We keep getting asked by survey and rescue crews for something that carries 10 kg over ground they can't drive on, flown by goggles through a nose camera. So I want a heavy-lift FPV quadcopter on 15-inch propellers, about 600 a year. The cargo gets strapped on underneath. Power is two 12-cell packs (44.4 V, 1.5 kg each, XT60 plugs) that the crews already own. With propellers on it has to fit a 1 m square in the van, and it should weigh no more than 3.6 kg without packs. Even on nearly flat packs I want full thrust of at least 1.5 times the loaded weight. Loaded hover should take about 3.5 kW, and the propellers top out at 7,400 rpm, balanced to G6.3.

Stick to the usual fittings so crews can use their own spares: motors on four M4 at a 30 mm circle, propellers with a 6 mm bore and M6 nut, boards on the 30.5 mm M3 square, a 19 mm camera with M2 side screws that tilts up at least 25 degrees, SMA for the 5.8 GHz video antenna, and a 915 MHz dipole for control. It lives outdoors in dew and showers. Arms will get broken, so a crew must be able to change one in the field with keys and a punch, no soldering.

We're a small metal and plastics shop. We don't stock carbon laminate, and a moulding tool only pays for us above a thousand or so pieces a year. I'd like the build cost under $900 without packs, so don't give me a drawer full of special parts.

**Design reasoning**

**What 16 kg asks of four propellers**

I start with the weight. Cargo is 10 kg, the packs are 3 kg, and I expect about 3.3 kg of aircraft. That makes 16.3 kg, or 160 N, so each rotor carries 40 N in hover. The brief's factor of 1.5 asks 60 N from each. I design the frame for 75 N at each rotor, a quarter more.

The brief asks for four rotors, and the 1 m square bears that out. Six 15-inch propellers on a hexagon need at least 2 × 380 × cos 30° + 380 = 1,038 mm even across the narrow direction. Eight in coaxial pairs would fit, but stator, magnets and flux ring alone weigh about 0.27 kg a motor, so four more add over 1 kg and break the mass limit. It stays at four, in a true X.

Rotor centres are 480 mm apart. With 380 mm discs the craft sweeps 860 mm square and leaves 100 mm between neighbours. The blade tips pass only about 13 mm above the top plate, where the packs lie, so the body has to stay outside the discs in plan. Its nearest corners, at nose and tail, clear them by 24 mm. At 420 mm between centres those corners would reach about 10 mm under the blades.

**Arms in a sandwich**

The body is a lower plate, the four arms, a deck, a 30 mm open bay on twelve standoffs, and a top plate. Packs lie on rubber pads on top and cargo hangs below, so the load sits near the middle of the X.

Carbon laminate is the obvious frame material, and my first budget of 2.8 kg assumed it. We don't stock it, and buying in cut plates works against the cost aim. Aluminium adds about 0.4 kg with blind pockets in the undersides of arms, deck and top plate. Left solid, it would add roughly another 0.4 kg and the craft would reach 3.7 kg, over the limit. So the pockets stay. Plates are routed from 3 mm 6061-T6, arms from 10 mm 7075-T6.

Tube arms would be lighter for their stiffness, but each needs clamp blocks and a motor mount. A flat arm is one routed piece, and the same piece serves all four corners.

An arm leaves its clamp about 100 mm from the centre, and its motor sits at 339 mm. At 75 N the moment is 75 × 0.239 = 17.9 N m. The section there is a solid 20 × 10 mm with a modulus of 333 mm³, which gives 54 MPa. The first pocketed section comes out about the same. Across the outer bolt's hole, 75 × 254 N mm on 262 mm³ gives 73 MPa at most, and the notch about doubles that at the hole's edge; 7075-T6 yields near 500 MPa. Outside the clamp I estimate local peaks below 90 MPa, and 4 mm of bend at the motor, both still to be measured. Two M4 bolts, 37 mm apart, clamp the arm; with the outer one as pivot, the inner one sees about 75 × 254 / 37 = 515 N. A 4 mm spring pin between them locates the arm and takes shear into both plates.

Cargo straps loop through side windows in the lower plate, round an 8 mm rail. At full thrust the craft accelerates so that 10 kg pulls 184 N. Half of that in the middle of a 72 mm rail gives at most 138 MPa, which 6061-T6 stands, as it yields at about 240 MPa.

**Motors without gears**

I drive the propellers directly. At 250 rpm per volt a motor gives 0.038 N m per amp. I estimate that hover needs 1.3 N m near 5,500 rpm, which is 34 A, against 1.4 N m continuous. The peak of 2.5 N m takes 65 A. At 7,400 rpm the back-EMF is 29.6 V and the resistance takes 65 × 0.059 = 3.8 V, so 33.4 V in all. Flat packs hold 37.4 V, and winding inductance uses up the rest: I expect 7,000 rpm and 66 N there.

Wound stators, magnets and bearings are bought. We turn a 7075 base and bell cap, a mild steel flux ring and a hardened 42CrMo4 shaft. Two 696 bearings sit in one bore, 25.2 mm from centre to centre. Lift runs from the propeller nut down the shaft to a washer under the lower bearing, then through a separator and the upper bearing into a lip of the base. Undo one M3 screw and the bell lifts off.

Propellers are moulded in PA6-GF30. Two hands at 1,200 a year each just justify two tools. The hub is cored from below, with ribs behind the middle and edges of each blade. Sixteen shallow serrations on the bell's boss drive it, under a wide washer and an M6 locknut.

**Two plugs, one rail**

Hover at 3.5 kW draws 79 A, too much for one 60 A XT60. Two sockets share it at about 40 A each. Full throttle takes roughly 4 × (2.5 × 775 + 65² × 0.059) = 8.7 kW, near 220 A from sagging packs. That is 110 A a socket, against 180 A allowed for seconds.

Each socket feeds the distribution board through an ideal diode, so neither pack can charge the other. One pack alone would overload its socket in hover, so the firmware disarms on the ground if, at 30 A, one socket carries all the current. An anti-spark switch sits in the common minus. The power transistors lose 7 to 10 W in hover, which a gap pad carries into the deck. The flight controller rides above on rubber dampers.

Speed controllers, rated 80 A and set to 65 A, go out on the arms under the propellers. The downwash cools their heat sinks, and the three phase leads stay short. Their cradles and the cable covers number 2,400 a year each, so both are moulded. The tail holder for the two antennas is needed 600 times a year, below our tooling threshold, so it is printed in nylon powder.

A red and a black power lead and a signal lead run to a three-pole connector on each arm. That connector makes the arm replaceable: unplug it, take out two bolts from below, punch out the pin and slide the arm free. The boards stay where they are.

**Order of building**

Clinch nuts, studs and standoffs go into the deck first, because the arms cover four of the standoff screws. Arms, lower plate, bolts and pins follow. Motors arrive as balanced units, then cradles, controllers and covers are screwed on from below. The board stack, transmitter, camera cage and tail go into the open bay. The top plate closes it with its sockets already fitted. Propellers go on last.

**Against the brief**

- Payload 10 kg: arms and strap rails hold by the sums above; the clamped joint as a whole, fatigue, and flight, are to be tested.
- 1 m square: met, 860 mm.
- 3.6 kg empty: not shown yet, to be weighed with legs on. Parts come to 3.2 kg and I allow 0.1 kg for leads, so 0.3 kg of legs would use up the limit and leave nothing for error. My first 2.8 kg budget is overrun.
- Thrust 1.5 times weight on flat packs: 4 × 66 / 160 = 1.65 expected, to be tested.
- 3.5 kW hover: to be tested. The blades are coarse, about 15 inches of pitch, and work close to stall. If they stall early, torque could reach 1.7 N m, above the motor's continuous 1.4, and the power target goes too. A thrust stand must settle this before release.
- 7,400 rpm: expected on charged packs, to be tested. Only the 65 A setting holds it there; the controllers' speed limit is 9,000 rpm and must come down to 7,400 for thin air. G6.3: to be tested on every unit; bells are balanced with putty, propellers by themselves.
- Standard fittings: met, with motors on four M4 at a 30 mm circle, a 6 mm propeller bore and M6 nut, M3 on the 30.5 mm square, a 19 mm camera on M2 screws, SMA and a 915 MHz dipole. The shaft's thread starts 6 mm above the seat, so with the 2.5 mm washer the nut clamps spare propellers with hubs down to 3.5 mm, which is less than the 4.2 mm roots of our own blades. A thread that started 14 mm up would jam the nut over any hub thinner than 11.5 mm and leave the propeller loose. Camera tilt: met, 30 degrees against 25.
- Field arm change: met in layout, with keys and a punch; time it with a crew.
- Dew and showers: the distribution board, flight controller and speed controllers still need a silicone conformal coating, over their solder joints too, with sockets, barometer and the faces where the heat sinks are glued kept clear. It isn't specified in the model yet. The bay is open and the motor bearings have only shields. To be tested.
- $900: not costed; every part needs a price before release. One arm for four corners, aluminium sheet and in-house turning serve it.

Two more weak spots. I estimate arm resonances near 32 and 62 Hz, inside the 0 to 123 Hz of rotor speed. Without cargo the craft hovers near 5,500 × √(6.3 / 16.3) = 3,400 rpm, or 57 Hz, close to the second. Before release the arm's section must be reworked to move that one clear, and flight tests must cover both. And a safe stand on the ground is missed, because the model has no legs: empty, the craft stands on its arm bolts; loaded, it stands on its cargo. There it can tip over with its blades turning, so before release it needs legs that reach below the largest load, with a stance to be proved in landing tests. They may weigh 0.3 kg at most, which leaves 4 × 66 / 163 = 1.62 times the weight on flat packs and costs about 3% more power in hover. Still to be worked out are the height of that load, which the crews must name, the width of the stance, and how the legs pass a hard landing into the frame.

design.py (build123d, millimetres) builds the pieces and their assembly, and ends with product, the parts list, where each made piece names the folder of its shop programs. Its other words: bodies: what moves as one, the first standing still; joins: how the copies of a body hold; joints: a tree, each at 0 in the pose drawn; holds_by: the pair that keeps a setting, or hand, or load; stops: copies that meet at the end of a range; cables: drawn only; order: each copy with the way it comes from, and how far; show: about six seconds of the product at work; in_place: wound, tied or threaded where it sits; carries: the load of its use; yearly: how many are made in a year; spec: the ratings, loads, sizes and flows of such a product; drives: what moves each axis; tools: tool points with their payload; balances: it walks, flies, swims or balances; tolerances: datums, sizes and fits that matter, by piece. Part 1 of 2:

FILE: design.py
"""15-inch heavy-lift FPV quadcopter. x: to its right, y: to its nose, z: up."""
import functools
import math

from build123d import *


ALLOY, ARM_ALLOY = "aluminium 6061-T6", "aluminium 7075-T6"
PLATE_FLOOR, PLATE_POCKET_R, ARM_FLOOR, ARM_POCKET_R = 1, 3.2, 1.5, 2.2
PLATE_T, ARM_T, BAY_H = 3, 10, 30
Z_LOWER = 4  # the craft stands on the heads of its arm bolts
Z_ARM = Z_LOWER + PLATE_T
Z_DECK = Z_ARM + ARM_T
Z_BAY = Z_DECK + PLATE_T
Z_TOP = Z_BAY + BAY_H
Z_ROOF = Z_TOP + PLATE_T
M2_CLEAR, M25_CLEAR, M3_CLEAR, M4_CLEAR, PRESS_NUT_HOLE, STUD_HOLE = 2.2, 2.8, 3.3, 4.3, 5.4, 3
CORNER_R = 1.2  # least inside radius of a routed plate

MOTOR_XY = 240
MOTOR_S = MOTOR_XY * math.sqrt(2)  # s runs along an arm from the centre, v across it
ARM_ANGLES = {"front right": 45, "front left": 135, "rear left": 225, "rear right": 315}
ARM_W, ARM_HEAD_W, ARM_TIP_S = 20, 33, 387.5
ARM_FLARE_S, ARM_HEAD_S = 292, (322, 352)
ARM_ROOT_GAP = 0.15  # the mitred roots all but meet, and key each other
ARM_CELL_S, ARM_CELL_PITCH = 173, 18  # triangular pockets, which leave a zigzag rib against twist
# Length, width, and radius at the apex: narrow and blunt where the bending moment is high. At full thrust an arm bends 4 mm, and bears under 90 MPa outside its clamp
ARM_CELLS = [(27, 9, 8), (28, 10, 9), (28, 11, 9), (28, 13, 7), (29, 14, 5), (29, 15, 4), (30, 16, 3), (30, 16, ARM_POCKET_R)]
ARM_END_POCKETS = [[(14, 4), (17, 7.5), (42, 7.5)], [(313, 9), (324, 11)], [(356, 12), (380, 0)]]  # left halves: in the clamp, before and beyond the motor
ARM_BOLT_S, ARM_PIN_S = (48, 85), 66  # the bolts clamp an arm; its pin locates it and takes the shear into both plates
PIN_D, PIN_WALL, PIN_CHAMFER, PIN_SLOT = 4, 0.8, 0.75, 0.48  # ISO 8752 spring pin
STACK_PITCH = 30.5  # standard 30.5 mm board pattern
POST_S, POST_V = 94, 4.2  # the standoff that stands over each arm
POST_SINK_D, POST_SCREW_IN = 7, 0.14  # its screw lies sunk in the deck's underside, so the arm has no hole where it leaves the clamp
MOTOR_PCD, MOTOR_RELIEF_D = 30, 12  # standard motor foot, four M4 on a 30 circle

STANDOFF_D = 6
NOSE_POST, MID_POST, TAIL_POST = (27, 192), (27, 74.5), (21, -188.5)
ARM_POST = ((POST_S - POST_V) / math.sqrt(2), (POST_S + POST_V) / math.sqrt(2))

# Right half of each outline, nose first: x, y, corner radius
NOSE_SIDE = [(31, 196.5, 4), (31, 161, 2.5), (44.5, 149, 3)]
TAIL_SIDE = [(44.5, -144, 3), (33, -155, 2.5), (33, -186, 3), (25, -194, 3)]
TOP_EDGE = [(0, 185.5, 45), (21, 192.5, 6), (24.5, 196.5, 3), *NOSE_SIDE, (44.5, 85.5, 20), (71, 79, 4), (71, -79, 4), (44.5, -85.5, 20), *TAIL_SIDE, (17, -194, 3), (13, -186, 2.5)]
DECK_EDGE = [(21, 194.5, 3), (24, 196.5, 3), *NOSE_SIDE, (44.5, 64, 2.5), (61, 79, 3), (71, 74, 4), (71, -74, 4), (61, -79, 3), (44.5, -64, 2.5), *TAIL_SIDE]
LOWER_EDGE = [(14, 34, 8), (62, 81, 4), (71, 76, 4), (71, -76, 4), (62, -81, 4), (14, -34, 8)]
FRONT_STRAP_SLOT = [(33.5, 79, CORNER_R), (39.5, 83, CORNER_R), (39.5, 145, CORNER_R), (33.5, 150, CORNER_R)]
REAR_STRAP_SLOT = [(33.5, -79, CORNER_R), (33.5, -147, CORNER_R), (39.5, -142, CORNER_R), (39.5, -83, CORNER_R)]
TOP_WINDOW = [(29, -21, 2), (38, -28, 2), (41, -25, 2), (41, 25, 2), (38, 28, 2), (29, 21, 2)]
TOP_VENT = [(6, 75, CORNER_R), (10.5, 86, CORNER_R), (21, 84, CORNER_R)]
DECK_WINDOW = [(36, -21, 3), (62, -47, 3), (62, 47, 3), (36, 21, 3)]
LOWER_WINDOW = [(37, -10, 3), (63, -36, 3), (63, 36, 3), (37, 10, 3)]  # cargo straps pass through these
EDGE_SLOT, EDGE_SLOT_X, SLOT_PITCH = (31, 4), 64.3, 46
SPINE_SLOT = (33, 5.6)
NOSE_SLOT, NOSE_SLOT_Y = (11, 4), (140.5, 154.5)
NOSE_HOLES = [(22, 145, 4), (9, 140.5, M2_CLEAR)]  # x, y, diameter
SPARE_PITCH, SPARE_Y = 23, -123.5  # free M2 pattern in the top plate
DECK_SLOT, DECK_SLOT_X, DECK_SLOT_Y = (28, 4), (7, 16), 125
DECK_HOLE, DECK_HOLE_D = (37, 67), 9

# Pockets in the right half of each plate, as x from, x to, y from, y to, or by their corners. Rims, strap rails and the deck over the arms stay solid
SPINE_X, RAIL_X = 1.25, 30.5
TOP_PANELS = [(5.5, 26.5, -28.5, 28.5), (43.5, 59.5, -28.5, 28.5), (5.5, 30, 31, 69), (5.5, 30, -69, -31), (32.5, 58.5, 31, 76), (32.5, 58.5, -76, -31),
              (SPINE_X, RAIL_X, 89, 135.5), (12.5, 27.5, 138, 167.5), (SPINE_X, RAIL_X, -122, -89), (SPINE_X, RAIL_X, -158.5, -124.5)]
DECK_PANELS = [(20.5, RAIL_X, 110.5, 139.5), (SPINE_X, 28, 142, 167.5), (SPINE_X, RAIL_X, -147, -110.5), (SPINE_X, RAIL_X, -181, -149.5)]
DECK_WEDGES = [[(SPINE_X, 19.5), (30, 48), (30, 67.5), (SPINE_X, 67.5)], [(10, 70), (16.5, 70), (RAIL_X, 85.5), (RAIL_X, 108), (SPINE_X, 108), (SPINE_X, 86)]]  # fore and aft alike

PAD_T, PAD_X, PAD_Y = 4, (3, 62.5), 46
LONG_PAD = [(0, 19, 2), (10, 30, 1.5), (13.5, 28.5, 1.5), (13.5, 18, 2), (11.5, 13, 3), (16, 6, 2)]  # half, from the straight edge inward
CROSS_PAD = [(22, 0, 2), (28, -7, 2), (28, -12, 1.5), (17, -13.5, 2), (11, -9.5, 2)]
CROSS_PAD_Y = (116, -104.5)

# ---- Camera: standard 19 mm micro case with M2 side screws
CAM_Y, CAM_Z = 177, Z_BAY + BAY_H / 2
CAM_W, CAM_FRONT, CAM_BACK, CAM_TAP_DEPTH = 19, 5, 12, 5.5
LENS_D, LENS_TIP = 14, 19.5
CAM_TILT, CAM_LOCK_R, CAM_WASHER_T = 30, 7, 0.3  # the lock screws run in arc slots; a nylon patch on each thread keeps it tight
CHEEK_X, CHEEK_TAB, TAB_PLAY, SHEET_PLAY, DOGBONE_D = CAM_W / 2, 12, 0.1, 0.2, 2.2  # play a side: to a routed edge, to the sheet's face
CHEEK_FRONT, CHEEK_WAIST, CHEEK_BACK = 15, 8, 17

# ---- Motor 4520, twelve slots and fourteen poles; heights from the top of the arm
BELL_D, BELL_Z, BELL_TOP = 54, 5, 35
RING_BORE, RING_TOP, CAP_BORE, SPIGOT_H, RING_PRESS = 50, 29, 47.6, 3.5, 0.06  # the cap's spigot is pressed into the ring
ROOF_Z, DISH_Z, DISH_D = 32.7, 34.2, 50
BOSS_D, SEAT_Z = 24, 39
GRIPS, GRIP_W, GRIP_DEPTH, GRIP_R = 16, 1.5, 0.4, 7.5  # serrations that drive the propeller's hub
VENTS, VENT_H, VENT_Z, VENT_SWEEP = 8, 3, 29.5, 4
VENT_CUTTER_D, VENT_CUTTER_R = 14, 29.5  # a disc cutter leaves the slots' ends square
BASE_D, FLANGE_H, LEG_W, NOTCH_R, NOTCH_CORNER = 41, 4.5, 9, 12, 3  # a cross of four legs
TUBE_D, TUBE_TOP, STEP_D, LIP_D = 19, 31.5, 22, 13.4
BEARING_BORE, BEARING_D, BEARING_W, INNER_RING_D, OUTER_RING_BORE = 6, 15, 5, 8.9, 9.4  # 696ZZ
BEARING_Z = (0.3, 25.5)
BEARING_PRESS, JOURNAL_PLAY = 0.01, 0.008  # outer rings are pressed; the shaft slides in, and its screw clamps the inner rings
SEPARATOR_D, SEPARATOR_BORE, INNER_SEPARATOR_D, INNER_SEPARATOR_BORE = 14.8, 12.5, 8.5, 6.1
SEPARATOR_H = BEARING_Z[1] - BEARING_Z[0] - BEARING_W
PILOT_D, PILOT_H, PILOT_LEAD_IN = 12.1, 10, 0.4  # a collar keeps the inner separator within reach of the shaft's lead-in while the bell is off
SHAFT_FOOT = BEARING_Z[0] + 0.5  # short of the lower bearing's face, so the washer bears on the ring
STATOR_D, STATOR_H, STATOR_Z, TEETH, TOOTH_W, YOKE_D, SHOE_T, SLOT_GAP = 45, 20, 7.5, 12, 3.8, 24, 1.4, 2
COIL_END, COIL_R, COIL_W = 2.2, (12.6, 20.3), (6.2, 10)
MAGNETS, MAGNET_T, MAGNET_W, BOND = 14, 2.1, 8.8, 0.05  # as high as the stator
COMB_Z, COMB_W = STATOR_Z + STATOR_H, MAGNET_W + 2 * BOND  # notches in the cap's spigot space the magnets and stop them
PUTTY_T, PUTTY_H, PUTTY_ARC = 1.5, 2, 30  # on the bell's light side, wherever the balancing machine finds it
SHIM_D, SHIM_T, RETAINER_D, RETAINER_T = 8.5, 0.5, 8.5, 1
SHAFT_TOP, THREAD_Z, COLLAR_D, HUB_SEAT_D, SHAFT_PRESS, SHAFT_TAP_DEPTH = 68.5, 45, 10, 7, 0.03, 7  # the thread starts low, for spare propellers with thin hubs
SHOULDER_Z = SEAT_Z - 0.1  # the cap's seat on the shaft ends just under the propeller
PROP_BORE, PROP_PLAY = 6, 0.03  # standard 6 mm propeller seat with an M6 thread
WASHER_D, WASHER_TOP_D, WASHER_BORE, WASHER_H, WASHER_RIM = 20, 13, 6.2, 2.5, 1
PHASE_PITCH, PHASE_Z, PHASE_END_R = 3.5, 2.2, 19
EDGE = 0.3  # lead-in chamfers

# ---- Propeller; heights from its seat
HUB_D, HUB_H, HUB_TAPER, HUB_LEAD_IN, HUB_ROUND = 27.4, 16, 0.3, 0.5, 1
HEEL_X, HEEL_LEAN, HEEL_STEP = 7.1, 0.08, 0.1  # under each blade the hub's wall is drafted the other way, for the lower half of the mould
HUB_RIBS, HUB_RIB_T, HUB_POCKET_R, HUB_POCKET_H, HUB_POCKET_CORNER, HUB_ROOF_R = 6, 2.4, (5.5, 11.1), 13.5, 1.2, 0.8  # cored from below; ribs stand behind the middle and both edges of each blade
BLADES, BLADE_LAND, BLADE_CAMBER, TIP_R = 3, 0.8, 0.04, 4
BLADE_ROWS = [  # about 15 inches of pitch. Radius; leading edge y, z; trailing edge y, z; thickness
    (6, 10, 13, -10, 2.5, 4.2),
    (29, 12.5, 14.3, -13, 0, 4.2),
    (52, 14, 15.6, -15.3, -1.4, 4),
    (75, 14.5, 16.7, -16.8, -1, 3.6),
    (98, 13.7, 17.3, -16.5, 0.9, 3.2),
    (121, 12.4, 17.2, -15, 3.7, 2.7),
    (144, 10.7, 16.4, -13, 6.2, 2.2),
    (167, 8.4, 15, -9.7, 8.4, 1.7),
    (190, 5.5, 13.2, -5.5, 10, 1.2),
]
ROOT_BLEND = [(13.15, 3.2), (13.7, 2.2), (14.6, 1.45), (16.2, 0.9), (18.6, 0.5), (22.5, 0.2)]  # radius, and the height of the blend into the hub on each face of a blade
ROOT_FLARE, ROOT_HEEL = 0.3, 0.4  # the share of that height which the trailing edge gains in plan; the blend begins this much further out on the heel
BLADE_ANGLE = {"front": -92.5, "rear": 87.5}
CLOCKWISE = ("front left", "rear right")  # these two are mirrored: flight needs two propellers of each hand

# ---- On each arm; heights from the top of the arm
ARCH_S = 76  # the top of the leads' arch over the outer bolt
PLUG_S, PLUG_L, PLUG_W, PLUG_H, PLUG_BAND, POLE_PITCH, PLUG_CUP = 112, 40, 20, 11, 9, 6, 3
COVER_S, COVER_L, COVER_W, COVER_H, COVER_WALL = 158, 48, 17, 6.5, 1.2
COVER_SCREW_S, ESC_SCREW_S = ([ARM_CELL_S + k * ARM_CELL_PITCH for k in cells] for cells in ((0, 1), (4, 5)))  # from below, with their heads in the arm's pockets
COVER_BOSS_D, COVER_PILOT_D, COVER_PILOT_H, ESC_TAP_DEPTH = 4.4, 1.7, 5.5, 4
CRADLE_S, CRADLE_L, CRADLE_W, CRADLE_END_W, CRADLE_END_L, CRADLE_NOTCH, CRADLE_WAIST = 220, 67, 25.4, 27.4, 11, 4, 23.4
CRADLE_FLOOR, CRADLE_H, CRADLE_END_H, CRADLE_SKIRT, CRADLE_PLAY = 1.4, 5.6, 7, 2, 0.2
ESC_S, ESC_L, ESC_W, ESC_BOARD_Z, ESC_BOARD_T, ESC_PAD_T, ESC_H = 226, 57, 22, 3.4, 1.6, 0.4, 6.2
ESC_PAD_Z = ESC_BOARD_Z + ESC_BOARD_T + ESC_PAD_T
SINK_S, SINK_L, SINK_W, SINK_BASE, SINK_H, FINS, FIN_T = 236, 33, 25, 1.8, 3.8, 11, 1.1
CAP_D, CAP_L, CAP_S, CAP_Z, CAP_TILT, CAP_LEAD_PITCH = 10, 26, 227.5, 10.6, 13, 5
CAP_CRIMP_AT, CAP_CRIMP_R, CAP_CRIMP_DEPTH = 3, 1, 0.5
BEAD_S, BEAD_D, BEAD_H = 203.8, 4, 6.5  # on its legs alone the capacitor would ring with the blades
DRAFT = 1
POWER_D, SIGNAL_D, PHASE_D, BATTERY_D = 3.6, 1.8, 3.4, 4.5  # 14 AWG, a sleeved pair, 14 AWG with a thin wall, 12 AWG; all in silicone
CORE_D, CORE_PITCH, LATCH_PITCH = 0.9, 1, 1.25  # 30 AWG in JST SH plugs, and in latching JST GH plugs
FEED_D, FEED_PITCH = 1.3, 2  # 24 AWG in a JST PH plug, for the video transmitter

# ---- In the body
PDB_W, PDB_T, PDB_CUT_S, PDB_HOLE_D = 68, 2, 38, 3.2
PDB_ARM_PAD = (33.5, 5)  # s, v
PDB_ARM_HOLE_D, PDB_BATTERY_HOLE_D = 2.6, 4
PDB_PLUS_PAD, PDB_MINUS_PAD = (15, -57.5), (8, -76)  # for the right socket's leads
PDB_TONGUE = [(27.5, -58), (22, -63.5), (22, -82.5)]  # carries the ideal diodes and the anti-spark switch, and ends between two standoffs
PDB_POST, PDB_POST_HOLE_D, PDB_STUD_L = (0, PDB_MINUS_PAD[1]), 3.6, 15  # holds the tongue where the battery leads pull on it
GAP_PAD, GAP_PAD_Y = (36, 24), -54  # takes the transistors' 7 to 10 W into the deck
FC_W, FC_T, FC_HOLE_D, BOARD_R = 50, 1.6, 4, 3
PLUG_IN = 3.4  # from the board's edge to the middle of a socket
SIDES = {"rear": (0, -1), "right": (1, 0), "front": (0, 1), "left": (-1, 0)}
FC_PLUGS = {"front right": ("right", 9.5), "rear right": ("right", -9.5), "front left": ("left", 9.5), "rear left": ("left", -9.5), "power": ("left", 0), "usb": ("right", 0),
            "camera": ("front", -5), "buzzer": ("front", 5), "transmitter": ("rear", -6), "receiver": ("rear", 6)}
LATCHED = ("buzzer", "transmitter")  # JST GH, the other leads JST SH: no two sockets of one series and pin count differ in their pin-out
STUD_L, NUT_H, LOW_SPACER, HIGH_SPACER, DAMPER_D, DAMPER_LIP = 30, 2.4, 4, 7, 6.5, 1.8
Z_PDB = Z_BAY + LOW_SPACER
Z_DAMPER = Z_PDB + PDB_T + HIGH_SPACER
Z_FC = Z_DAMPER + DAMPER_LIP
VTX_Y, VTX_W, VTX_PITCH, VTX_H, VTX_SPACER = -128, 28, 20, 9, 3
RX_Y, RX_SIZE = -176, (13, 20, 5)
BUZZER_Y, BUZZER_SIZE = 97, (20, 12, 5)

# ---- Tail
XT_X, XT_Y, XT_FACE, XT_FLANGE, XT_SCREWS, XT_POLES = 17, -169.5, (18.4, 10.4), (32, 16, 4), 25, 7.2  # XT60E-M: pins in a keyed shroud, for the battery's XT60 female
XT_MOUTH, XT_KEY, XT_DEPTH, XT_PIN = (13.9, 6.6), 2, 7.6, (3.5, 6.6)
XT_PROUD, XT_BELOW, XT_CUP, XT_PLAY = 0.4, 9, 3, 0.2
MAST_Y, MAST_Z, MAST_TILT = -207.5, Z_TOP, 18
HOLDER_W, HOLDER_FRONT, HOLDER_BACK, HOLDER_Z, HOLDER_WALL = 44, -198, -219, Z_BAY + 7, 3
SLEEVE_D, SLEEVE_PLAY, HOLDER_HOLE_D, HOLDER_HOLE_X = 11, 0.5, 5, 15.5
HOLDER_PAD, HOLDER_PAD_H, HOLDER_COLLAR_D, HOLDER_SLIT, HOLDER_LIP = (19, 8.5), 1.5, 9.5, 0.6, 1
SMA_FLANGE, SMA_SCREWS, SMA_D, SMA_PITCH, SMA_H, SMA_TAIL_D = (17, 6, 1.6), 12.2, 6.35, 0.706, 10, 4.2  # SMA, 1/4-36
MAST_NUT_Z, MAST_NUT_H, MAST_NUT_AF, MAST_D, MAST_L = 6, 11, 8, 4, 177
HEAD_D, HEAD_TOP_D, HEAD_H, NECK_D, NECK_H = 38, 30, 21, 7, 9
DIPOLE_Y, DIPOLE_Z, DIPOLE_L, DIPOLE_WIRE_D, DIPOLE_CAP, DIPOLE_HUB = -216, Z_BAY + 8.8, 171, 2, (4.5, 18), (5, 42)
CLIP_X, CLIP_W, CLIP_WALL, CLIP_L, CLIP_ANGLE = 19.4, 6, 1.4, 7, 45
CLIP_SEAT_D, CLIP_MOUTH, CLIP_LEAD_IN, CLIP_PLAY = 4.7, 4, 4.5, 0.2  # the seat squeezes the dipole's soft hub, and a slotted shoulder stops each of its ends

UP = (Align.CENTER, Align.CENTER, Align.MIN)
DOWN = (Align.CENTER, Align.CENTER, Align.MAX)
AHEAD = (Align.MIN, Align.CENTER, Align.MIN)
UNDER = Rot(180, 0, 0)


# ======================================================================== Sketch helpers
def outline(corners):
    """A face through corners (x, y, radius)."""
    if sum(a[0] * b[1] - b[0] * a[1] for a, b in zip(corners, corners[1:] + corners[:1])) < 0:
        corners = corners[::-1]
    with BuildSketch() as face:
        Polygon(*[c[:2] for c in corners], align=None)
        for x, y, *radius in corners:
            if radius and radius[0]:
                fillet(face.vertices().sort_by_distance((x, y, 0))[0], radius[0])
    return face.sketch


def flipped(corners, sx, sy):
    return [(sx * x, sy * y, *rest) for x, y, *rest in corners]


def whole(half):
    """An outline from its right half."""
    return half + flipped([c for c in half if c[0]], -1, 1)[::-1]


def pair(x, y):
    return [(x, y), (-x, y)]


def quad(x, y):
    return [(x, y), (-x, y), (-x, -y), (x, -y)]


def polar(radius, angle):
    return radius * math.cos(math.radians(angle)), radius * math.sin(math.radians(angle))


def turned(profile):
    """The half section (radius, z) of a round piece."""
    return Plane.XZ * outline(profile)


def panel(x0, x1, y0, y1):
    return [(x0, y0), (x1, y0), (x1, y1), (x0, y1)]


def arm_cell(k, length, width, apex_r):
    s, v = ARM_CELL_S + k * ARM_CELL_PITCH, (-1) ** k * width / 2
    return [(s - length / 2, -v), (s + length / 2, -v), (s, v, apex_r)]


def pockets(shapes, radius):
    """A corner without a radius of its own takes the given one."""
    with BuildSketch() as floors:
        add([outline([(*corner, radius)[:3] for corner in corners]) for corners in shapes])
    return floors.sketch


TOP_POCKETS = [flipped(panel(*p), side, 1) for p in TOP_PANELS for side in (1, -1)]
DECK_POCKETS = [flipped(panel(*p), side, 1) for p in DECK_PANELS for side in (1, -1)] + [flipped(w, side, end) for w in DECK_WEDGES for side, end in quad(1, 1)]
ARM_POCKETS = [arm_cell(k, *cell) for k, cell in enumerate(ARM_CELLS)] + [half + flipped([c for c in half if c[1]], 1, -1)[::-1] for half in ARM_END_POCKETS]
DECK_POSTS = pair(*NOSE_POST) + quad(*MID_POST) + pair(*TAIL_POST)
ARM_POSTS = quad(*ARM_POST)
ARM_BOLTS = [polar(s, a) for a in ARM_ANGLES.values() for s in ARM_BOLT_S]
ARM_PINS = [polar(ARM_PIN_S, a) for a in ARM_ANGLES.values()]
STACK = quad(STACK_PITCH / 2, STACK_PITCH / 2)
MOTOR_HOLES = [polar(MOTOR_PCD / 2, a) for a in range(45, 360, 90)]
VTX_HOLES = [(x, VTX_Y + y) for x, y in quad(VTX_PITCH / 2, VTX_PITCH / 2)]
XT_HOLES = [(x + dx, y) for x, y in pair(XT_X, XT_Y) for dx in (-XT_SCREWS / 2, XT_SCREWS / 2)]


# ======================================================================== Frame
def shared_slots():
    """The strap slots and the camera plates' mortises, alike in deck and top plate."""
    with BuildSketch() as slots:
        for side in (1, -1):
            add(outline(flipped(FRONT_STRAP_SLOT, side, 1)))
            add(outline(flipped(REAR_STRAP_SLOT, side, 1)))
        with Locations(*pair(CHEEK_X + PLATE_T / 2, CAM_Y)):
            Rectangle(PLATE_T + 2 * SHEET_PLAY, CHEEK_TAB + 2 * TAB_PLAY)
            with GridLocations(PLATE_T + 2 * SHEET_PLAY - 1.2, CHEEK_TAB - 1, 2, 2):
                Circle(DOGBONE_D / 2)
    return slots.sketch


def make_top_plate():
    with BuildPart() as plate:
        with BuildSketch():
            add(outline(whole(TOP_EDGE)))
            add(shared_slots(), mode=Mode.SUBTRACT)
            for side in (1, -1):
                add(outline(flipped(TOP_WINDOW, side, 1)), mode=Mode.SUBTRACT)
                for end in (1, -1):
                    add(outline(flipped(TOP_VENT, side, end)), mode=Mode.SUBTRACT)
            with GridLocations(2 * EDGE_SLOT_X, SLOT_PITCH, 2, 3):
                SlotOverall(*EDGE_SLOT, rotation=90, mode=Mode.SUBTRACT)
            with GridLocations(0, SLOT_PITCH, 1, 3):
                SlotOverall(*SPINE_SLOT, rotation=90, mode=Mode.SUBTRACT)
            with Locations(*[(0, y) for y in NOSE_SLOT_Y]):
                SlotOverall(*NOSE_SLOT, mode=Mode.SUBTRACT)
            with Locations(*pair(XT_X, XT_Y)):
                RectangleRounded(XT_FACE[0] + 2 * XT_PLAY, XT_FACE[1] + 2 * XT_PLAY, 1.5, mode=Mode.SUBTRACT)
        extrude(amount=PLATE_T)
        with Locations(*DECK_POSTS, *ARM_POSTS):
            Hole(M3_CLEAR / 2)
        with Locations(*XT_HOLES):
            Hole(M25_CLEAR / 2)
        with Locations((0, SPARE_Y)), GridLocations(SPARE_PITCH, SPARE_PITCH, 2, 2):
            Hole(M2_CLEAR / 2)
        for x, y, d in NOSE_HOLES:
            with Locations(*pair(x, y)):
                Hole(d / 2)
        extrude(pockets(TOP_POCKETS, PLATE_POCKET_R), PLATE_T - PLATE_FLOOR, mode=Mode.SUBTRACT)
    return plate.part


def make_deck():
    with BuildPart() as plate:
        with BuildSketch():
            add(outline(whole(DECK_EDGE)))
            add(shared_slots(), mode=Mode.SUBTRACT)
            for side in (1, -1):
                add(outline(flipped(DECK_WINDOW, side, 1)), mode=Mode.SUBTRACT)
            with Locations(*[p for x in DECK_SLOT_X for p in pair(x, DECK_SLOT_Y)]):
                SlotOverall(*DECK_SLOT, rotation=90, mode=Mode.SUBTRACT)
        extrude(amount=PLATE_T)
        with Locations(*ARM_POSTS), Locations(UNDER):
            CounterSinkHole(M3_CLEAR / 2, POST_SINK_D / 2, counter_sink_angle=90)
        for places, d in ((DECK_POSTS, M3_CLEAR), ([*STACK, PDB_POST], STUD_HOLE), (ARM_BOLTS, PRESS_NUT_HOLE), (ARM_PINS, PIN_D), (VTX_HOLES, M2_CLEAR), (quad(*DECK_HOLE), DECK_HOLE_D)):
            with Locations(*places):
                Hole(d / 2)
        extrude(pockets(DECK_POCKETS, PLATE_POCKET_R), PLATE_T - PLATE_FLOOR, mode=Mode.SUBTRACT)
    return plate.part


def make_lower_plate():
    with BuildPart() as plate:
        with BuildSketch():
            add(outline(whole(LOWER_EDGE)))
            for side in (1, -1):
                add(outline(flipped(LOWER_WINDOW, side, 1)), mode=Mode.SUBTRACT)
        extrude(amount=PLATE_T)
        for places, d in ((ARM_BOLTS, M4_CLEAR), (ARM_PINS, PIN_D)):
            with Locations(*places):
                Hole(d / 2)
    return plate.part


def make_arm():
    """One piece for all four corners."""
    side = [(ARM_ROOT_GAP + ARM_W / 2, ARM_W / 2, 2), (ARM_FLARE_S, ARM_W / 2, 90), (ARM_HEAD_S[0], ARM_HEAD_W / 2, 6), (ARM_HEAD_S[1], ARM_HEAD_W / 2, 6)]
    with BuildPart() as arm:
        extrude(outline([(ARM_ROOT_GAP, 0, 2), *flipped(side, 1, -1), (ARM_TIP_S, 0, 2.2), *side[::-1]]), ARM_T)
        for places, d in ((ARM_BOLT_S, M4_CLEAR), ([ARM_PIN_S], PIN_D), (COVER_SCREW_S + ESC_SCREW_S, M25_CLEAR), ([MOTOR_S], MOTOR_RELIEF_D)):
            with Locations(*[(s, 0) for s in places]):
                Hole(d / 2)
        with Locations(*[(MOTOR_S + x, y) for x, y in MOTOR_HOLES]):
            Hole(M4_CLEAR / 2)
        extrude(pockets(ARM_POCKETS, ARM_POCKET_R), ARM_T - ARM_FLOOR, mode=Mode.SUBTRACT)
    return arm.part


def make_camera_plate():
    """Drawn flat about the camera's pivot: x toward the nose, y up."""
    high, tab = BAY_H / 2, CHEEK_TAB / 2  # deck and top plate close on its shoulders
    edge = [(CHEEK_WAIST, 4, 3), (CHEEK_FRONT, 10, 1.5), (CHEEK_FRONT, high, 1.5), (tab, high, 0), (tab, high + PLATE_T, 0.5), (-tab, high + PLATE_T, 0.5), (-tab, high, 0), (-CHEEK_BACK, high, 2)]
    with BuildPart() as plate:
        with BuildSketch():
            add(outline(edge + flipped(edge, 1, -1)[::-1]))
            with Locations(*quad(tab + 0.7, high + 0.7)):  # reliefs at the tabs' roots
                Circle(DOGBONE_D / 2, mode=Mode.SUBTRACT)
            SlotArc(Edge.make_circle(CAM_LOCK_R, start_angle=180, end_angle=180 + CAM_TILT), M2_CLEAR, mode=Mode.SUBTRACT)
        extrude(amount=PLATE_T)
        Hole(M2_CLEAR / 2)
    return plate.part


def make_long_pad():
    with BuildPart() as pad:
        extrude(outline(LONG_PAD + flipped(LONG_PAD, 1, -1)[::-1]), PAD_T)
    return pad.part


def make_cross_pad():
    with BuildPart() as pad:
        extrude(outline(whole(CROSS_PAD)), PAD_T)
    return pad.part


MAST = Pos(0, MAST_Y, MAST_Z) * Rot(MAST_TILT, 0, 0)
CLIP = Pos(0, DIPOLE_Y, DIPOLE_Z) * Rot(-CLIP_ANGLE, 0, 0)


def make_tail_holder():
    """Drawn in place."""
    roof = lambda y: MAST_Z + (y - MAST_Y) * math.tan(math.radians(MAST_TILT)) - HOLDER_PAD_H
    side = [(HOLDER_FRONT, HOLDER_Z, 1), (HOLDER_FRONT, roof(HOLDER_FRONT), 1), (HOLDER_BACK + 2, roof(HOLDER_BACK + 2), 2), (HOLDER_BACK, HOLDER_Z + 9, 4), (HOLDER_BACK + 10, HOLDER_Z + 7, 1), (HOLDER_BACK + 12, HOLDER_Z, 1)]
    room = [(HOLDER_FRONT + 1, HOLDER_Z - 1, 0), (HOLDER_FRONT + 1, MAST_Z - 7.5, 0), (HOLDER_BACK + 4, MAST_Z - 10.5, 1), (HOLDER_BACK + 4, HOLDER_Z - 1, 0)]
    apron = [(HOLDER_BACK + 2, HOLDER_Z + 17, 0), (HOLDER_BACK - 4, DIPOLE_Z - 2.5, 0.6), (HOLDER_BACK - 2.5, DIPOLE_Z - 1.5, 0), (HOLDER_BACK + 5, HOLDER_Z + 9, 0)]  # both faces run on into the body
    seat, jaw, shoulder = CLIP_SEAT_D / 2, CLIP_SEAT_D / 2 + CLIP_WALL, DIPOLE_HUB[1] / 2 + CLIP_PLAY
    with BuildPart() as holder:
        extrude(Plane.YZ * outline(side), HOLDER_W / 2, both=True)
        extrude(Plane.YZ * outline(apron), CLIP_X - CLIP_W / 2 - 1, both=True)
        extrude(Plane.YZ * outline(room), HOLDER_HOLE_X - HOLDER_WALL - 1, both=True, mode=Mode.SUBTRACT)  # way for the two coaxial leads
        with Locations((0, apron[1][0] + HOLDER_LIP / 2, apron[1][1] + HOLDER_LIP)):
            Cylinder(HOLDER_LIP, 2 * (CLIP_X - CLIP_W / 2 - 1), rotation=(0, 90, 0))
        with BuildSketch(Plane(MAST)):  # the socket's pad, and a collar round each spare hole
            SlotOverall(*HOLDER_PAD)
            with Locations(*pair(HOLDER_HOLE_X, 0)):
                Circle(HOLDER_COLLAR_D / 2)
        extrude(amount=-2 * HOLDER_PAD_H)
        with Locations(*[(x, y, Z_BAY) for x, y in pair(*TAIL_POST)]):
            Cylinder(SLEEVE_D / 2, BAY_H, align=UP)
        with Locations(*[(x, y, HOLDER_Z) for x, y in pair(HOLDER_W / 2 - 2.5, (TAIL_POST[1] + HOLDER_FRONT) / 2 - 1)]):
            Box(5, TAIL_POST[1] - HOLDER_FRONT + 2, Z_TOP - HOLDER_Z - 1, align=UP)
        with Locations(*[(x, y, Z_BAY) for x, y in pair(*TAIL_POST)]):
            Cylinder((STANDOFF_D + SLEEVE_PLAY) / 2, BAY_H, align=UP, mode=Mode.SUBTRACT)
        with Locations(CLIP), Locations(*pair(CLIP_X, 0)):  # two clips for the dipole
            with Locations((0, 0, -CLIP_LEAD_IN)):
                Box(CLIP_W, 2 * jaw, CLIP_LEAD_IN + CLIP_L + 2, align=UP)
        for bore, mouth, reach in ((seat, CLIP_MOUTH / 2, shoulder), (DIPOLE_WIRE_D / 2 + CLIP_PLAY, DIPOLE_WIRE_D / 2 + CLIP_PLAY / 2, HOLDER_W)):
            with BuildSketch(Plane(CLIP * Plane.YZ.location)):
                Circle(bore)
                add(outline(whole([(mouth, 0), (mouth, -seat), (mouth + 0.8, -CLIP_LEAD_IN - 0.1)])))
            extrude(amount=reach, both=True, mode=Mode.SUBTRACT)
        with Locations(MAST):
            Cylinder(SMA_TAIL_D / 2 + 0.3, 12, align=DOWN, mode=Mode.SUBTRACT)
            Box(HOLDER_SLIT, 15, 12, align=(Align.CENTER, Align.MIN, Align.MAX), mode=Mode.SUBTRACT)
            with Locations(*pair(SMA_SCREWS / 2, 0)):
                Cylinder(0.85, 12, align=DOWN, mode=Mode.SUBTRACT)
            with Locations(*pair(HOLDER_HOLE_X, 0)):
                Cylinder(HOLDER_HOLE_D / 2, 9, align=DOWN, mode=Mode.SUBTRACT)
    return holder.part


# ======================================================================== Motor, drawn about the middle of its foot
NOTCH_SIDE = [(x, x - LEG_W / math.sqrt(2)) for x in (NOTCH_R, BASE_D / 2 + 4)]
NOTCH = NOTCH_SIDE + flipped(NOTCH_SIDE, 1, -1)[::-1]


def make_motor_base():
    bore, lip_z = (BEARING_D - BEARING_PRESS) / 2, BEARING_Z[1] + BEARING_W
    tube = TUBE_D / 2 - BOND / 2
    with BuildPart() as base:
        revolve(turned([(bore + EDGE, 0), (BASE_D / 2 - 1, 0), (BASE_D / 2, 1), (BASE_D / 2, FLANGE_H), (STEP_D / 2, FLANGE_H), (STEP_D / 2, STATOR_Z), (tube, STATOR_Z),
                        (tube, TUBE_TOP - 0.5), (tube - 0.5, TUBE_TOP), (LIP_D / 2, TUBE_TOP), (LIP_D / 2, lip_z), (bore, lip_z), (bore, EDGE)]), Axis.Z)
        with BuildSketch():  # one notch passes the leads, all four let cooling air in
            with PolarLocations(0, 4):
                add(pockets([NOTCH], NOTCH_CORNER))
        extrude(amount=FLANGE_H, mode=Mode.SUBTRACT)
        with Locations(*MOTOR_HOLES):
            Cylinder(2, FLANGE_H, align=UP, mode=Mode.SUBTRACT)
    return base.part


def make_bearing_separator():
    with BuildPart() as sleeve:
        Cylinder(SEPARATOR_D / 2, SEPARATOR_H, align=UP)
        Hole(SEPARATOR_BORE / 2)
    return sleeve.part


def make_inner_separator():
    bore, neck, end = INNER_SEPARATOR_BORE / 2, INNER_SEPARATOR_D / 2, SEPARATOR_H / 2
    half = [(bore, end - PILOT_LEAD_IN), (bore + PILOT_LEAD_IN, end), (neck, end), (neck, PILOT_H / 2), (PILOT_D / 2 - EDGE, PILOT_H / 2), (PILOT_D / 2, PILOT_H / 2 - EDGE)]
    with BuildPart() as sleeve:
        revolve(turned([(r, SEPARATOR_H / 2 + z) for r, z in half + flipped(half, 1, -1)[::-1]]), Axis.Z)
    return sleeve.part


def make_bell_cap():
    rim, spigot, foot = BELL_D / 2, (RING_BORE + RING_PRESS) / 2, RING_TOP - SPIGOT_H
    with BuildPart() as cap:
        revolve(turned([(CAP_BORE / 2, foot), (spigot - EDGE, foot), (spigot, foot + EDGE), (spigot, RING_TOP), (rim, RING_TOP), (rim, BELL_TOP - 0.5), (rim - 0.5, BELL_TOP),
                        (DISH_D / 2, BELL_TOP), (DISH_D / 2, DISH_Z), (BOSS_D / 2, DISH_Z), (BOSS_D / 2, SEAT_Z - EDGE), (BOSS_D / 2 - EDGE, SEAT_Z),
                        (HUB_SEAT_D / 2, SEAT_Z), (HUB_SEAT_D / 2, ROOF_Z + EDGE), (HUB_SEAT_D / 2 + EDGE, ROOF_Z), (CAP_BORE / 2, ROOF_Z)]), Axis.Z)
        with BuildSketch(Plane.XY.offset(foot)):
            with PolarLocations(RING_BORE / 2, MAGNETS):
                Rectangle(COMB_W, COMB_W)
        extrude(amount=COMB_Z - foot, mode=Mode.SUBTRACT)
        with BuildSketch(Plane.XY.offset(VENT_Z)):
            with PolarLocations(0, VENTS):
                SlotArc(Edge.make_circle(VENT_CUTTER_R, start_angle=-VENT_SWEEP / 2, end_angle=VENT_SWEEP / 2), VENT_CUTTER_D)
        extrude(amount=VENT_H, mode=Mode.SUBTRACT)
        with BuildSketch(Plane.XY.offset(SEAT_Z)):
            with PolarLocations(BOSS_D / 2, GRIPS):
                SlotCenterToCenter(BOSS_D - 2 * GRIP_R, GRIP_W)
        extrude(amount=-GRIP_DEPTH, mode=Mode.SUBTRACT)
    return cap.part


def make_flux_ring():
    rim, bore = BELL_D / 2, RING_BORE / 2
    with BuildPart() as ring:
        revolve(turned([(bore, BELL_Z), (rim - 0.5, BELL_Z), (rim, BELL_Z + 0.5), (rim, RING_TOP), (bore + EDGE, RING_TOP), (bore, RING_TOP - EDGE)]), Axis.Z)
    return ring.part


def make_motor_shaft():
    foot, collar = SHAFT_FOOT, BEARING_Z[1] + BEARING_W + SHIM_T
    journal, seat, stud = (BEARING_BORE - JOURNAL_PLAY) / 2, (HUB_SEAT_D + SHAFT_PRESS) / 2, (PROP_BORE - PROP_PLAY) / 2
    with BuildPart() as shaft:
        revolve(turned([(0, foot), (journal - EDGE, foot), (journal, foot + EDGE), (journal, collar), (COLLAR_D / 2, collar), (COLLAR_D / 2, ROOF_Z), (seat, ROOF_Z),
                        (seat, SHOULDER_Z - seat + stud), (stud, SHOULDER_Z), (stud, THREAD_Z), (PROP_BORE / 2, THREAD_Z), (PROP_BORE / 2, SHAFT_TOP - 0.6),
                        (PROP_BORE / 2 - 0.6, SHAFT_TOP), (0, SHAFT_TOP)]), Axis.Z)
        with Locations((0, 0, foot)):
            Cylinder(1.5, SHAFT_TAP_DEPTH, align=UP, mode=Mode.SUBTRACT)
            Cylinder(1.25, SHAFT_TAP_DEPTH + 2, align=UP, mode=Mode.SUBTRACT)
    return shaft.part


def make_propeller_washer():
    with BuildPart() as washer:
        revolve(turned([(WASHER_BORE / 2, 0), (WASHER_D / 2, 0), (WASHER_D / 2, WASHER_RIM), (WASHER_TOP_D / 2, WASHER_H), (WASHER_BORE / 2, WASHER_H)]), Axis.Z)
    return washer.part


@functools.cache
def make_stator_core():
    # A stack of 0.2 mm laminations, drawn as one
    with BuildPart() as core:
        with BuildSketch(Plane.XY.offset(STATOR_Z)):
            Circle(STATOR_D / 2)
            Circle(STATOR_D / 2 - SHOE_T, mode=Mode.SUBTRACT)
            with PolarLocations(STATOR_D / 2, TEETH, 180 / TEETH):
                Rectangle(4 * SHOE_T, SLOT_GAP, mode=Mode.SUBTRACT)
            with PolarLocations(0, TEETH):
                Rectangle(STATOR_D / 2 - SHOE_T / 2, TOOTH_W, align=(Align.MIN, Align.CENTER))
            Circle(YOKE_D / 2)
            Circle(TUBE_D / 2, mode=Mode.SUBTRACT)
        extrude(amount=STATOR_H)
    return core.part


def make_stator_winding():
    """One coil on each tooth, the links between them, and the sleeved ends of the three phases."""
    with BuildPart() as coil:
        for r, w in zip(COIL_R, COIL_W):
            with BuildSketch(Plane.YZ.offset(r)), Locations((0, STATOR_Z + STATOR_H / 2)):
                RectangleRounded(w, STATOR_H + 2 * COIL_END, 0.3 * w)
        loft()
        with Locations((0, 0, STATOR_Z)):
            Box(STATOR_D, TOOTH_W, STATOR_H, align=AHEAD, mode=Mode.SUBTRACT)
    with BuildPart() as winding:
        with PolarLocations(0, TEETH):
            add(coil.part)
        with BuildSketch(Plane.XY.offset(STATOR_Z + STATOR_H + COIL_END - 0.5)):
            Circle(COIL_R[0] + 3)
            Circle(COIL_R[0] + 0.5, mode=Mode.SUBTRACT)
        extrude(amount=1.5)
        with Locations((-PHASE_END_R, 0, 0.6)):
            Box(4, 3 * PHASE_PITCH, STATOR_Z - COIL_END, align=AHEAD)
    return winding.part


def make_magnet():
    outer = RING_BORE / 2 - BOND
    with BuildPart() as magnet:
        with BuildSketch(Plane.XY.offset(STATOR_Z)):
            Circle(outer)
            Circle(outer - MAGNET_T, mode=Mode.SUBTRACT)
            Rectangle(RING_BORE, MAGNET_W, align=(Align.MIN, Align.CENTER), mode=Mode.INTERSECT)
        extrude(amount=STATOR_H)
    return magnet.part


def make_balancing_putty():
    with BuildPart() as putty:
        revolve(turned(panel(RING_BORE / 2 - PUTTY_T, RING_BORE / 2, STATOR_Z - PUTTY_H, STATOR_Z)), Axis.Z, PUTTY_ARC)
    return putty.part


# ======================================================================== Propeller
def camber_point(row, share, lift=0):
    """A point of a blade's mean line, share of the chord behind the leading edge."""
    r, y0, z0, y1, z1, _ = row
    return Vector(r, y0 + (y1 - y0) * share, z0 + (z1 - z0) * share + 4 * BLADE_CAMBER * (y0 - y1) * share * (1 - share) + lift)


def root_row(r):
    """A row between the first two."""
    inner, outer = BLADE_ROWS[:2]
    return tuple(a + (b - a) * (r - inner[0]) / (outer[0] - inner[0]) for a, b in zip(inner, outer))


def aerofoil(row, blend=0):
    """Back and face of a blade's section. In the blend they are wrapped round the hub, and swell most on the face, which is in tension."""
    def skin(share, fullness, swell, way):
        here = row
        if blend:
            share *= 1 + ROOT_FLARE * blend / (row[1] - row[3])
            for _ in range(4):
                here = root_row(math.sqrt((row[0] + ROOT_HEEL * (way < 0)) ** 2 - camber_point(here, share).Y ** 2))
        return camber_point(here, share, way * ((BLADE_LAND + (row[5] - BLADE_LAND) * fullness) / 2 + swell * blend))

    shares, fullnesses = [0, 0.1, 0.3, 0.55, 0.8, 1], (0, 0.65, 1, 0.82, 0.42, 0)
    swells = {1: (0.3, 0.3, 0.35, 0.45, 0.7, 0.7), -1: (0.6, 0.7, 0.85, 0.9, 0.75, 0.4)}
    return [Edge.make_spline([skin(*spot, way) for spot in zip(shares, fullnesses, swells[way])], parameters=shares) for way in (1, -1)]


@functools.cache
def blade_body():
    skins = [aerofoil(root_row(r), blend) for r, blend in ROOT_BLEND] + [aerofoil(row) for row in BLADE_ROWS[1:]]
    sections = [Wire([back, Edge.make_line(back @ 1, face @ 1), face, Edge.make_line(face @ 0, back @ 0)]) for back, face in skins]
    return Solid(Shell([Face.make_surface_from_curves(*skins[0]), *Shell.make_loft(sections).faces(), Face(sections[-1])])).fix()


HEEL = Plane(origin=(HEEL_X, 0, 0), z_dir=(1, 0, -HEEL_LEAN))


def propeller(clockwise, bore=PROP_BORE):
    (near, wide, *_), (tip, lead, *_) = BLADE_ROWS[-2:]
    nose, tail = (camber_point(BLADE_ROWS[0], share, HEEL_STEP) for share in (0, 1))
    with BuildPart() as heel:
        Cone(HUB_D / 2 + HEEL_STEP, HUB_D / 2 + HEEL_STEP + HUB_TAPER, HUB_H, align=UP)
        split(bisect_by=HEEL)
        split(bisect_by=Plane(origin=nose, z_dir=(nose - tail).cross(Vector(1, 0, 0))))
        Cylinder(HUB_D / 2 - 1, HUB_H, align=UP, mode=Mode.SUBTRACT)
    with BuildPart() as blade:
        add(blade_body())
        with BuildSketch():  # rounds the tip's leading corner
            add(outline(panel(tip - 2 * TIP_R, tip + 1, 0, 2 * lead)))
            add(outline([(near, wide + 1), (tip + 0.3, lead + 0.3, TIP_R), (tip + 0.3, -lead), (near, -lead)]), mode=Mode.SUBTRACT)
        extrude(amount=HUB_H, mode=Mode.SUBTRACT)
        add(heel.part)
        if clockwise:
            mirror(about=Plane.XZ, mode=Mode.REPLACE)
    with BuildPart() as prop:
        revolve(turned([(0, 0), (HUB_D / 2, 0), (HUB_D / 2 - HUB_TAPER, HUB_H, HUB_ROUND), (0, HUB_H)]), Axis.Z)
        with PolarLocations(0, BLADES):
            add(blade.part)
        with BuildSketch() as cores:
            Circle(HUB_POCKET_R[1])
            Circle(HUB_POCKET_R[0], mode=Mode.SUBTRACT)
            with PolarLocations(0, HUB_RIBS):
                Rectangle(HUB_D, HUB_RIB_T, align=(Align.MIN, Align.CENTER), mode=Mode.SUBTRACT)
            fillet(cores.vertices(), HUB_POCKET_CORNER)
        extrude(amount=HUB_POCKET_H, taper=DRAFT, mode=Mode.SUBTRACT)
        fillet([e for roof in prop.faces().filter_by(Plane.XY).filter_by_position(Axis.Z, HUB_POCKET_H, HUB_POCKET_H) for e in roof.edges()], HUB_ROOF_R)
        Cone(PROP_BORE / 2 + HUB_LEAD_IN, PROP_BORE / 2 - HUB_LEAD_IN, 2 * HUB_LEAD_IN, align=UP, mode=Mode.SUBTRACT)
        if bore:
            Cylinder(bore / 2, HUB_H, align=UP, mode=Mode.SUBTRACT)
    return prop.part


def make_propeller_ccw():
    return propeller(False)


def make_propeller_cw():
    return propeller(True)


# ======================================================================== On the arms, drawn along x from their inner end
def drafted(height):
    return height * math.tan(math.radians(DRAFT))


def make_cable_cover():
    half, lean = COVER_W / 2, drafted(COVER_H)
    section = [(half - COVER_WALL, 0, 0), (half, 0, 0), (half - lean, COVER_H, 1.6), (lean - half, COVER_H, 1.6), (-half, 0, 0), (COVER_WALL - half, 0, 0),
               (COVER_WALL + lean - half, COVER_H - COVER_WALL, 0.5), (half - COVER_WALL - lean, COVER_H - COVER_WALL, 0.5)]
    with BuildPart() as cover:
        extrude(Plane.YZ * outline(section), COVER_L, dir=(1, 0, 0))
        for x, way in ((0, 1), (COVER_L, -1)):  # draft on the ends
            extrude(Plane.XZ * outline([(x, 0), (x + way * lean, COVER_H), (x - way, COVER_H)]), COVER_W, both=True, mode=Mode.SUBTRACT)
        with Locations(*[(s - COVER_S, 0) for s in COVER_SCREW_S]):
            Cone(COVER_BOSS_D / 2, COVER_BOSS_D / 2 + lean, COVER_H - COVER_WALL / 2, align=UP)
            Cylinder(COVER_PILOT_D / 2, COVER_PILOT_H, align=UP, mode=Mode.SUBTRACT)
    return cover.part


def make_controller_cradle():
    """A channel that straddles the arm, with a wall along each side and a block at each corner."""
    with BuildPart() as cradle:
        for length, width, height in ((CRADLE_L - 2, CRADLE_WAIST, CRADLE_FLOOR), (CRADLE_L - 2 * (CRADLE_END_L + CRADLE_NOTCH), CRADLE_W, CRADLE_H)):
            with BuildSketch(Plane.XY.offset(-CRADLE_SKIRT)), Locations((CRADLE_L / 2, 0)):
                Rectangle(length, width)
            extrude(amount=CRADLE_SKIRT + height, taper=DRAFT)
        with BuildSketch(Plane.XY.offset(-CRADLE_SKIRT)), Locations((CRADLE_L / 2, 0)), GridLocations(CRADLE_L - CRADLE_END_L, 0, 2, 1):
            Rectangle(CRADLE_END_L, CRADLE_END_W)
        extrude(amount=CRADLE_SKIRT + CRADLE_END_H, taper=DRAFT)
        for z, half, height, radius in ((CRADLE_FLOOR, ESC_W / 2 + CRADLE_PLAY, CRADLE_END_H, 0.7), (0, ARM_W / 2 + 2 * CRADLE_PLAY, -CRADLE_SKIRT, 0.4)):
            extrude(Plane.YZ * outline(whole([(half, z, radius), (half + drafted(abs(height)), z + height)])), CRADLE_L + 1, both=True, mode=Mode.SUBTRACT)
        with Locations(*[(s - CRADLE_S, 0) for s in ESC_SCREW_S]):
            Hole(M25_CLEAR / 2)
    return cradle.part


def make_heat_sink():
    pitch = (SINK_W - FIN_T) / (FINS - 1)
    with BuildPart() as sink:
        with BuildSketch(Plane.YZ):
            Rectangle(SINK_W, SINK_BASE, align=(Align.CENTER, Align.MIN))
            with GridLocations(pitch, 0, FINS, 1):
                Rectangle(FIN_T, SINK_H, align=(Align.CENTER, Align.MIN))
        extrude(amount=SINK_L)
    return sink.part

def make_speed_controller():
    """Board with transistors on both faces, power pads at the inner end and phase pads at the outer."""
    with BuildPart() as esc:
        with Locations((0, 0, ESC_BOARD_Z)):
            Box(ESC_L, ESC_W, ESC_BOARD_T, align=AHEAD)
        with Locations((SINK_S - ESC_S, 0, CRADLE_FLOOR)):
            Box(SINK_L, ESC_W - 2, ESC_H - CRADLE_FLOOR, align=AHEAD)
        with Locations((0, 0, ESC_BOARD_Z + ESC_BOARD_T)):
            with Locations(*[(1, v) for v in (-5.75, 5.75)]):  # each takes a supply lead and a capacitor leg
                Box(8, 8, ESC_PAD_T, align=AHEAD)
            with Locations(*[(ESC_L - 10, v) for v in (-7, 0, 7)]):
                Box(8, 4.5, ESC_PAD_T, align=AHEAD)
        with Locations(*[(s - ESC_S, 0, CRADLE_FLOOR) for s in ESC_SCREW_S]):
            Cylinder(1.25, ESC_TAP_DEPTH, align=UP, mode=Mode.SUBTRACT)
    return esc.part


def make_capacitor():
    """Lies back from its two legs, which stand on the speed controller."""
    axis = Pos(0, 0, CAP_Z) * Rot(0, CAP_TILT - 90, 0)
    with BuildPart() as cap:
        with Locations(axis):
            Cylinder(CAP_D / 2, CAP_L, align=UP)
        fillet(cap.edges().filter_by(GeomType.CIRCLE), 0.8)
        with Locations(axis * Pos(0, 0, CAP_CRIMP_AT)):
            Torus(CAP_D / 2 + CAP_CRIMP_R - CAP_CRIMP_DEPTH, CAP_CRIMP_R, mode=Mode.SUBTRACT)
        with Locations(*[(0, v) for v in (-CAP_LEAD_PITCH / 2, CAP_LEAD_PITCH / 2)]):
            with Locations((-1, 0, CAP_Z - 0.4)):
                Box(5, 0.8, 0.8, align=AHEAD)
            with Locations((3.2, 0, ESC_PAD_Z)):
                Box(0.8, 0.8, CAP_Z - ESC_PAD_Z, align=AHEAD)
                Box(3, 0.8, 0.8, align=AHEAD)
    return cap.part


def make_capacitor_bead():
    """Drawn about the capacitor's origin, between its free end and the cable cover."""
    with BuildPart() as bead:
        with Locations((BEAD_S - CAP_S, 0, COVER_H)):
            Cylinder(BEAD_D / 2, BEAD_H, align=UP)
        add(make_capacitor(), mode=Mode.SUBTRACT)
    return bead.part


def connector_half(length, band):
    with BuildPart() as half:
        with BuildSketch(Plane.YZ), Locations((0, PLUG_H / 2)):
            RectangleRounded(PLUG_W, PLUG_H, 3)
        extrude(amount=length)
        if band:
            with BuildSketch(Plane.YZ.offset(length)), Locations((0, PLUG_H / 2)):
                RectangleRounded(PLUG_W - 1, PLUG_H - 1, 2.5)
            extrude(amount=band)
        with BuildSketch(Plane.YZ), Locations((0, PLUG_H / 2)), GridLocations(POLE_PITCH, 0, 3, 1):
            Circle(2.3)
        extrude(amount=PLUG_CUP, mode=Mode.SUBTRACT)
    return half.part


def make_arm_socket():
    return connector_half((PLUG_L - PLUG_BAND) / 2, 0)


def make_arm_plug():
    return connector_half((PLUG_L - PLUG_BAND) / 2, PLUG_BAND)


# ======================================================================== Electrics in the body
PDB_CUT = PDB_CUT_S * math.sqrt(2) - PDB_W / 2
PDB_EDGE = whole([(PDB_CUT, PDB_W / 2), (PDB_W / 2, PDB_CUT), (PDB_W / 2, -PDB_CUT), (PDB_TONGUE[0][0], PDB_TONGUE[0][0] - PDB_CUT - PDB_W / 2), *PDB_TONGUE])


def make_distribution_board():
    with BuildPart() as board:
        extrude(outline(PDB_EDGE), PDB_T)
        with Locations(*STACK):
            Hole(PDB_HOLE_D / 2)
        with Locations(PDB_POST):
            Hole(PDB_POST_HOLE_D / 2)
        with Locations(*pair(*PDB_PLUS_PAD), *pair(*PDB_MINUS_PAD)):
            Hole(PDB_BATTERY_HOLE_D / 2)
        with PolarLocations(PDB_ARM_PAD[0], 4, 45), GridLocations(0, 2 * PDB_ARM_PAD[1], 1, 2):
            Hole(PDB_ARM_HOLE_D / 2)
    return board.part


def make_gap_pad():
    with BuildPart() as pad:
        Box(*GAP_PAD, LOW_SPACER, align=UP)
    return pad.part


def make_flight_controller():
    with BuildPart() as board:
        with BuildSketch():
            RectangleRounded(FC_W, FC_W, BOARD_R)
        extrude(amount=FC_T)
        with Locations(*STACK):
            Hole(FC_HOLE_D / 2)
    return board.part


def make_damper():
    with BuildPart() as damper:
        Cylinder(DAMPER_D / 2, 2 * DAMPER_LIP + FC_T, align=UP)
        with BuildSketch(Plane.XY.offset(DAMPER_LIP)):
            Circle(DAMPER_D / 2)
            Circle(FC_HOLE_D / 2, mode=Mode.SUBTRACT)
        extrude(amount=FC_T, mode=Mode.SUBTRACT)
        Hole(1.5)
    return damper.part


def make_camera():
    """About its pivot, looking along +y."""
    with BuildPart() as camera:
        with BuildSketch(Plane.XZ.offset(-CAM_FRONT)):
            RectangleRounded(CAM_W, CAM_W, 2)
        extrude(amount=CAM_FRONT + CAM_BACK)
        with Locations(Rot(-90, 0, 0)):
            Cylinder(LENS_D / 2 - 1, LENS_TIP - 6, align=UP)
            with Locations((0, 0, CAM_FRONT)):
                Cylinder(LENS_D / 2 + 1, 2.5, align=UP)
            with Locations((0, 0, LENS_TIP)):
                Cylinder(LENS_D / 2, 6, align=DOWN)
                Cone(3.5, 5.5, 1, align=DOWN, mode=Mode.SUBTRACT)
        with Locations((0, 0), (0, -CAM_LOCK_R)), Locations(*pair(CAM_W / 2, 0)):
            Cylinder(1, 2 * CAM_TAP_DEPTH, rotation=(0, 90, 0), mode=Mode.SUBTRACT)
    return camera.part


def make_video_transmitter():
    with BuildPart() as vtx:
        with BuildSketch():
            RectangleRounded(VTX_W, VTX_W, 2.5)
        extrude(amount=VTX_H)
        with Locations((0, 0, VTX_H)), GridLocations(3, 0, 5, 1):
            Box(1.6, VTX_W, 3, align=DOWN, mode=Mode.SUBTRACT)
        with GridLocations(VTX_PITCH, VTX_PITCH, 2, 2):
            Cylinder(1, 5, align=UP, mode=Mode.SUBTRACT)
    return vtx.part


def make_receiver():
    with BuildPart() as receiver:
        Box(*RX_SIZE, align=UP)
        fillet(receiver.edges().filter_by(Axis.Y), 1)
    return receiver.part


def make_buzzer():
    with BuildPart() as buzzer:
        Box(*BUZZER_SIZE, align=UP)
        with Locations((4, 0, BUZZER_SIZE[2])):
            Cylinder(4.5, 5, align=UP)
            with Locations((0, 0, 5)):
                Hole(1, 2)
    return buzzer.part


def make_battery_socket():
    """z = 0 is the top of its flange; the keyed end, toward -x, is minus."""
    floor, (x, y) = PLATE_T + XT_PROUD - XT_DEPTH, (size / 2 for size in XT_MOUTH)
    half = [(x, y), (XT_KEY - x, y), (-x, y - XT_KEY)]
    with BuildPart() as socket:
        with BuildSketch():
            RectangleRounded(*XT_FLANGE[:2], 3)
        extrude(amount=-XT_FLANGE[2])
        with BuildSketch(Plane.XY.offset(-XT_BELOW)):
            RectangleRounded(*XT_FACE, 1.5)
        extrude(amount=XT_BELOW + PLATE_T + XT_PROUD)
        extrude(Pos(0, 0, floor) * outline(half + flipped(half, 1, -1)[::-1]), XT_DEPTH, mode=Mode.SUBTRACT)
        with Locations(*pair(XT_POLES / 2, 0)):
            with Locations((0, 0, -XT_BELOW)):
                Cylinder(2.4, XT_CUP, align=DOWN)
            with Locations((0, 0, floor)):
                Cylinder(XT_PIN[0] / 2, XT_PIN[1], align=UP)
        with Locations(*pair(XT_SCREWS / 2, 0)):
            Hole(1.25)
    return socket.part


def make_antenna_socket():
    with BuildPart() as socket:
        with BuildSketch():
            SlotOverall(*SMA_FLANGE[:2])
        extrude(amount=SMA_FLANGE[2])
        with Locations((0, 0, SMA_FLANGE[2])):
            Cylinder(2.6, 2, align=UP)
        with Locations((0, 0, SMA_H)):
            Cylinder(SMA_D / 2, SMA_H - SMA_FLANGE[2] - 2, align=DOWN)
        Cylinder(SMA_TAIL_D / 2, 7, align=DOWN)
        with Locations(*pair(SMA_SCREWS / 2, 0)):
            Hole(1.25)
    return socket.part


def make_antenna_nut():
    with BuildPart() as nut:
        with BuildSketch(Plane.XY.offset(MAST_NUT_Z)):
            RegularPolygon(MAST_NUT_AF / 2, 6, major_radius=False)
        extrude(amount=MAST_NUT_H - 4)
        with Locations((0, 0, MAST_NUT_Z)):
            Cylinder(MAST_NUT_AF / 2 - 0.3, MAST_NUT_H, align=UP)
            Cylinder(SMA_D / 2, SMA_H - MAST_NUT_Z, align=UP, mode=Mode.SUBTRACT)
    return nut.part


def make_video_antenna():
    foot, head = MAST_NUT_Z + MAST_NUT_H, MAST_L - HEAD_H
    with BuildPart() as antenna:
        revolve(turned([(0, foot), (MAST_D / 2, foot), (MAST_D / 2, head - NECK_H), (NECK_D / 2, head - NECK_H), (NECK_D / 2, head), (HEAD_D / 2, head, 3), (HEAD_D / 2 - 0.5, head + 10, 20),
                        (HEAD_TOP_D / 2, MAST_L, 5), (7, MAST_L, 2), (4.5, MAST_L - 1.5, 2), (0, MAST_L - 1.5)]), Axis.Z)
    return antenna.part


def make_dipole():
    with BuildPart() as dipole:
        with Locations(Rot(0, 90, 0)):
            Cylinder(DIPOLE_WIRE_D / 2, DIPOLE_L - 2)
            Cylinder(DIPOLE_HUB[0] / 2, DIPOLE_HUB[1])
            with Locations(*[(0, 0, way * (DIPOLE_L - DIPOLE_CAP[1]) / 2) for way in (1, -1)]):
                Cylinder(DIPOLE_CAP[0] / 2, DIPOLE_CAP[1])
        tips = dipole.edges().sort_by(Axis.X)
        fillet([tips[0], tips[-1]], 1.5)
        Cylinder(1.5, 6, rotation=(-90, 0, 0), align=UP)
    return dipole.part
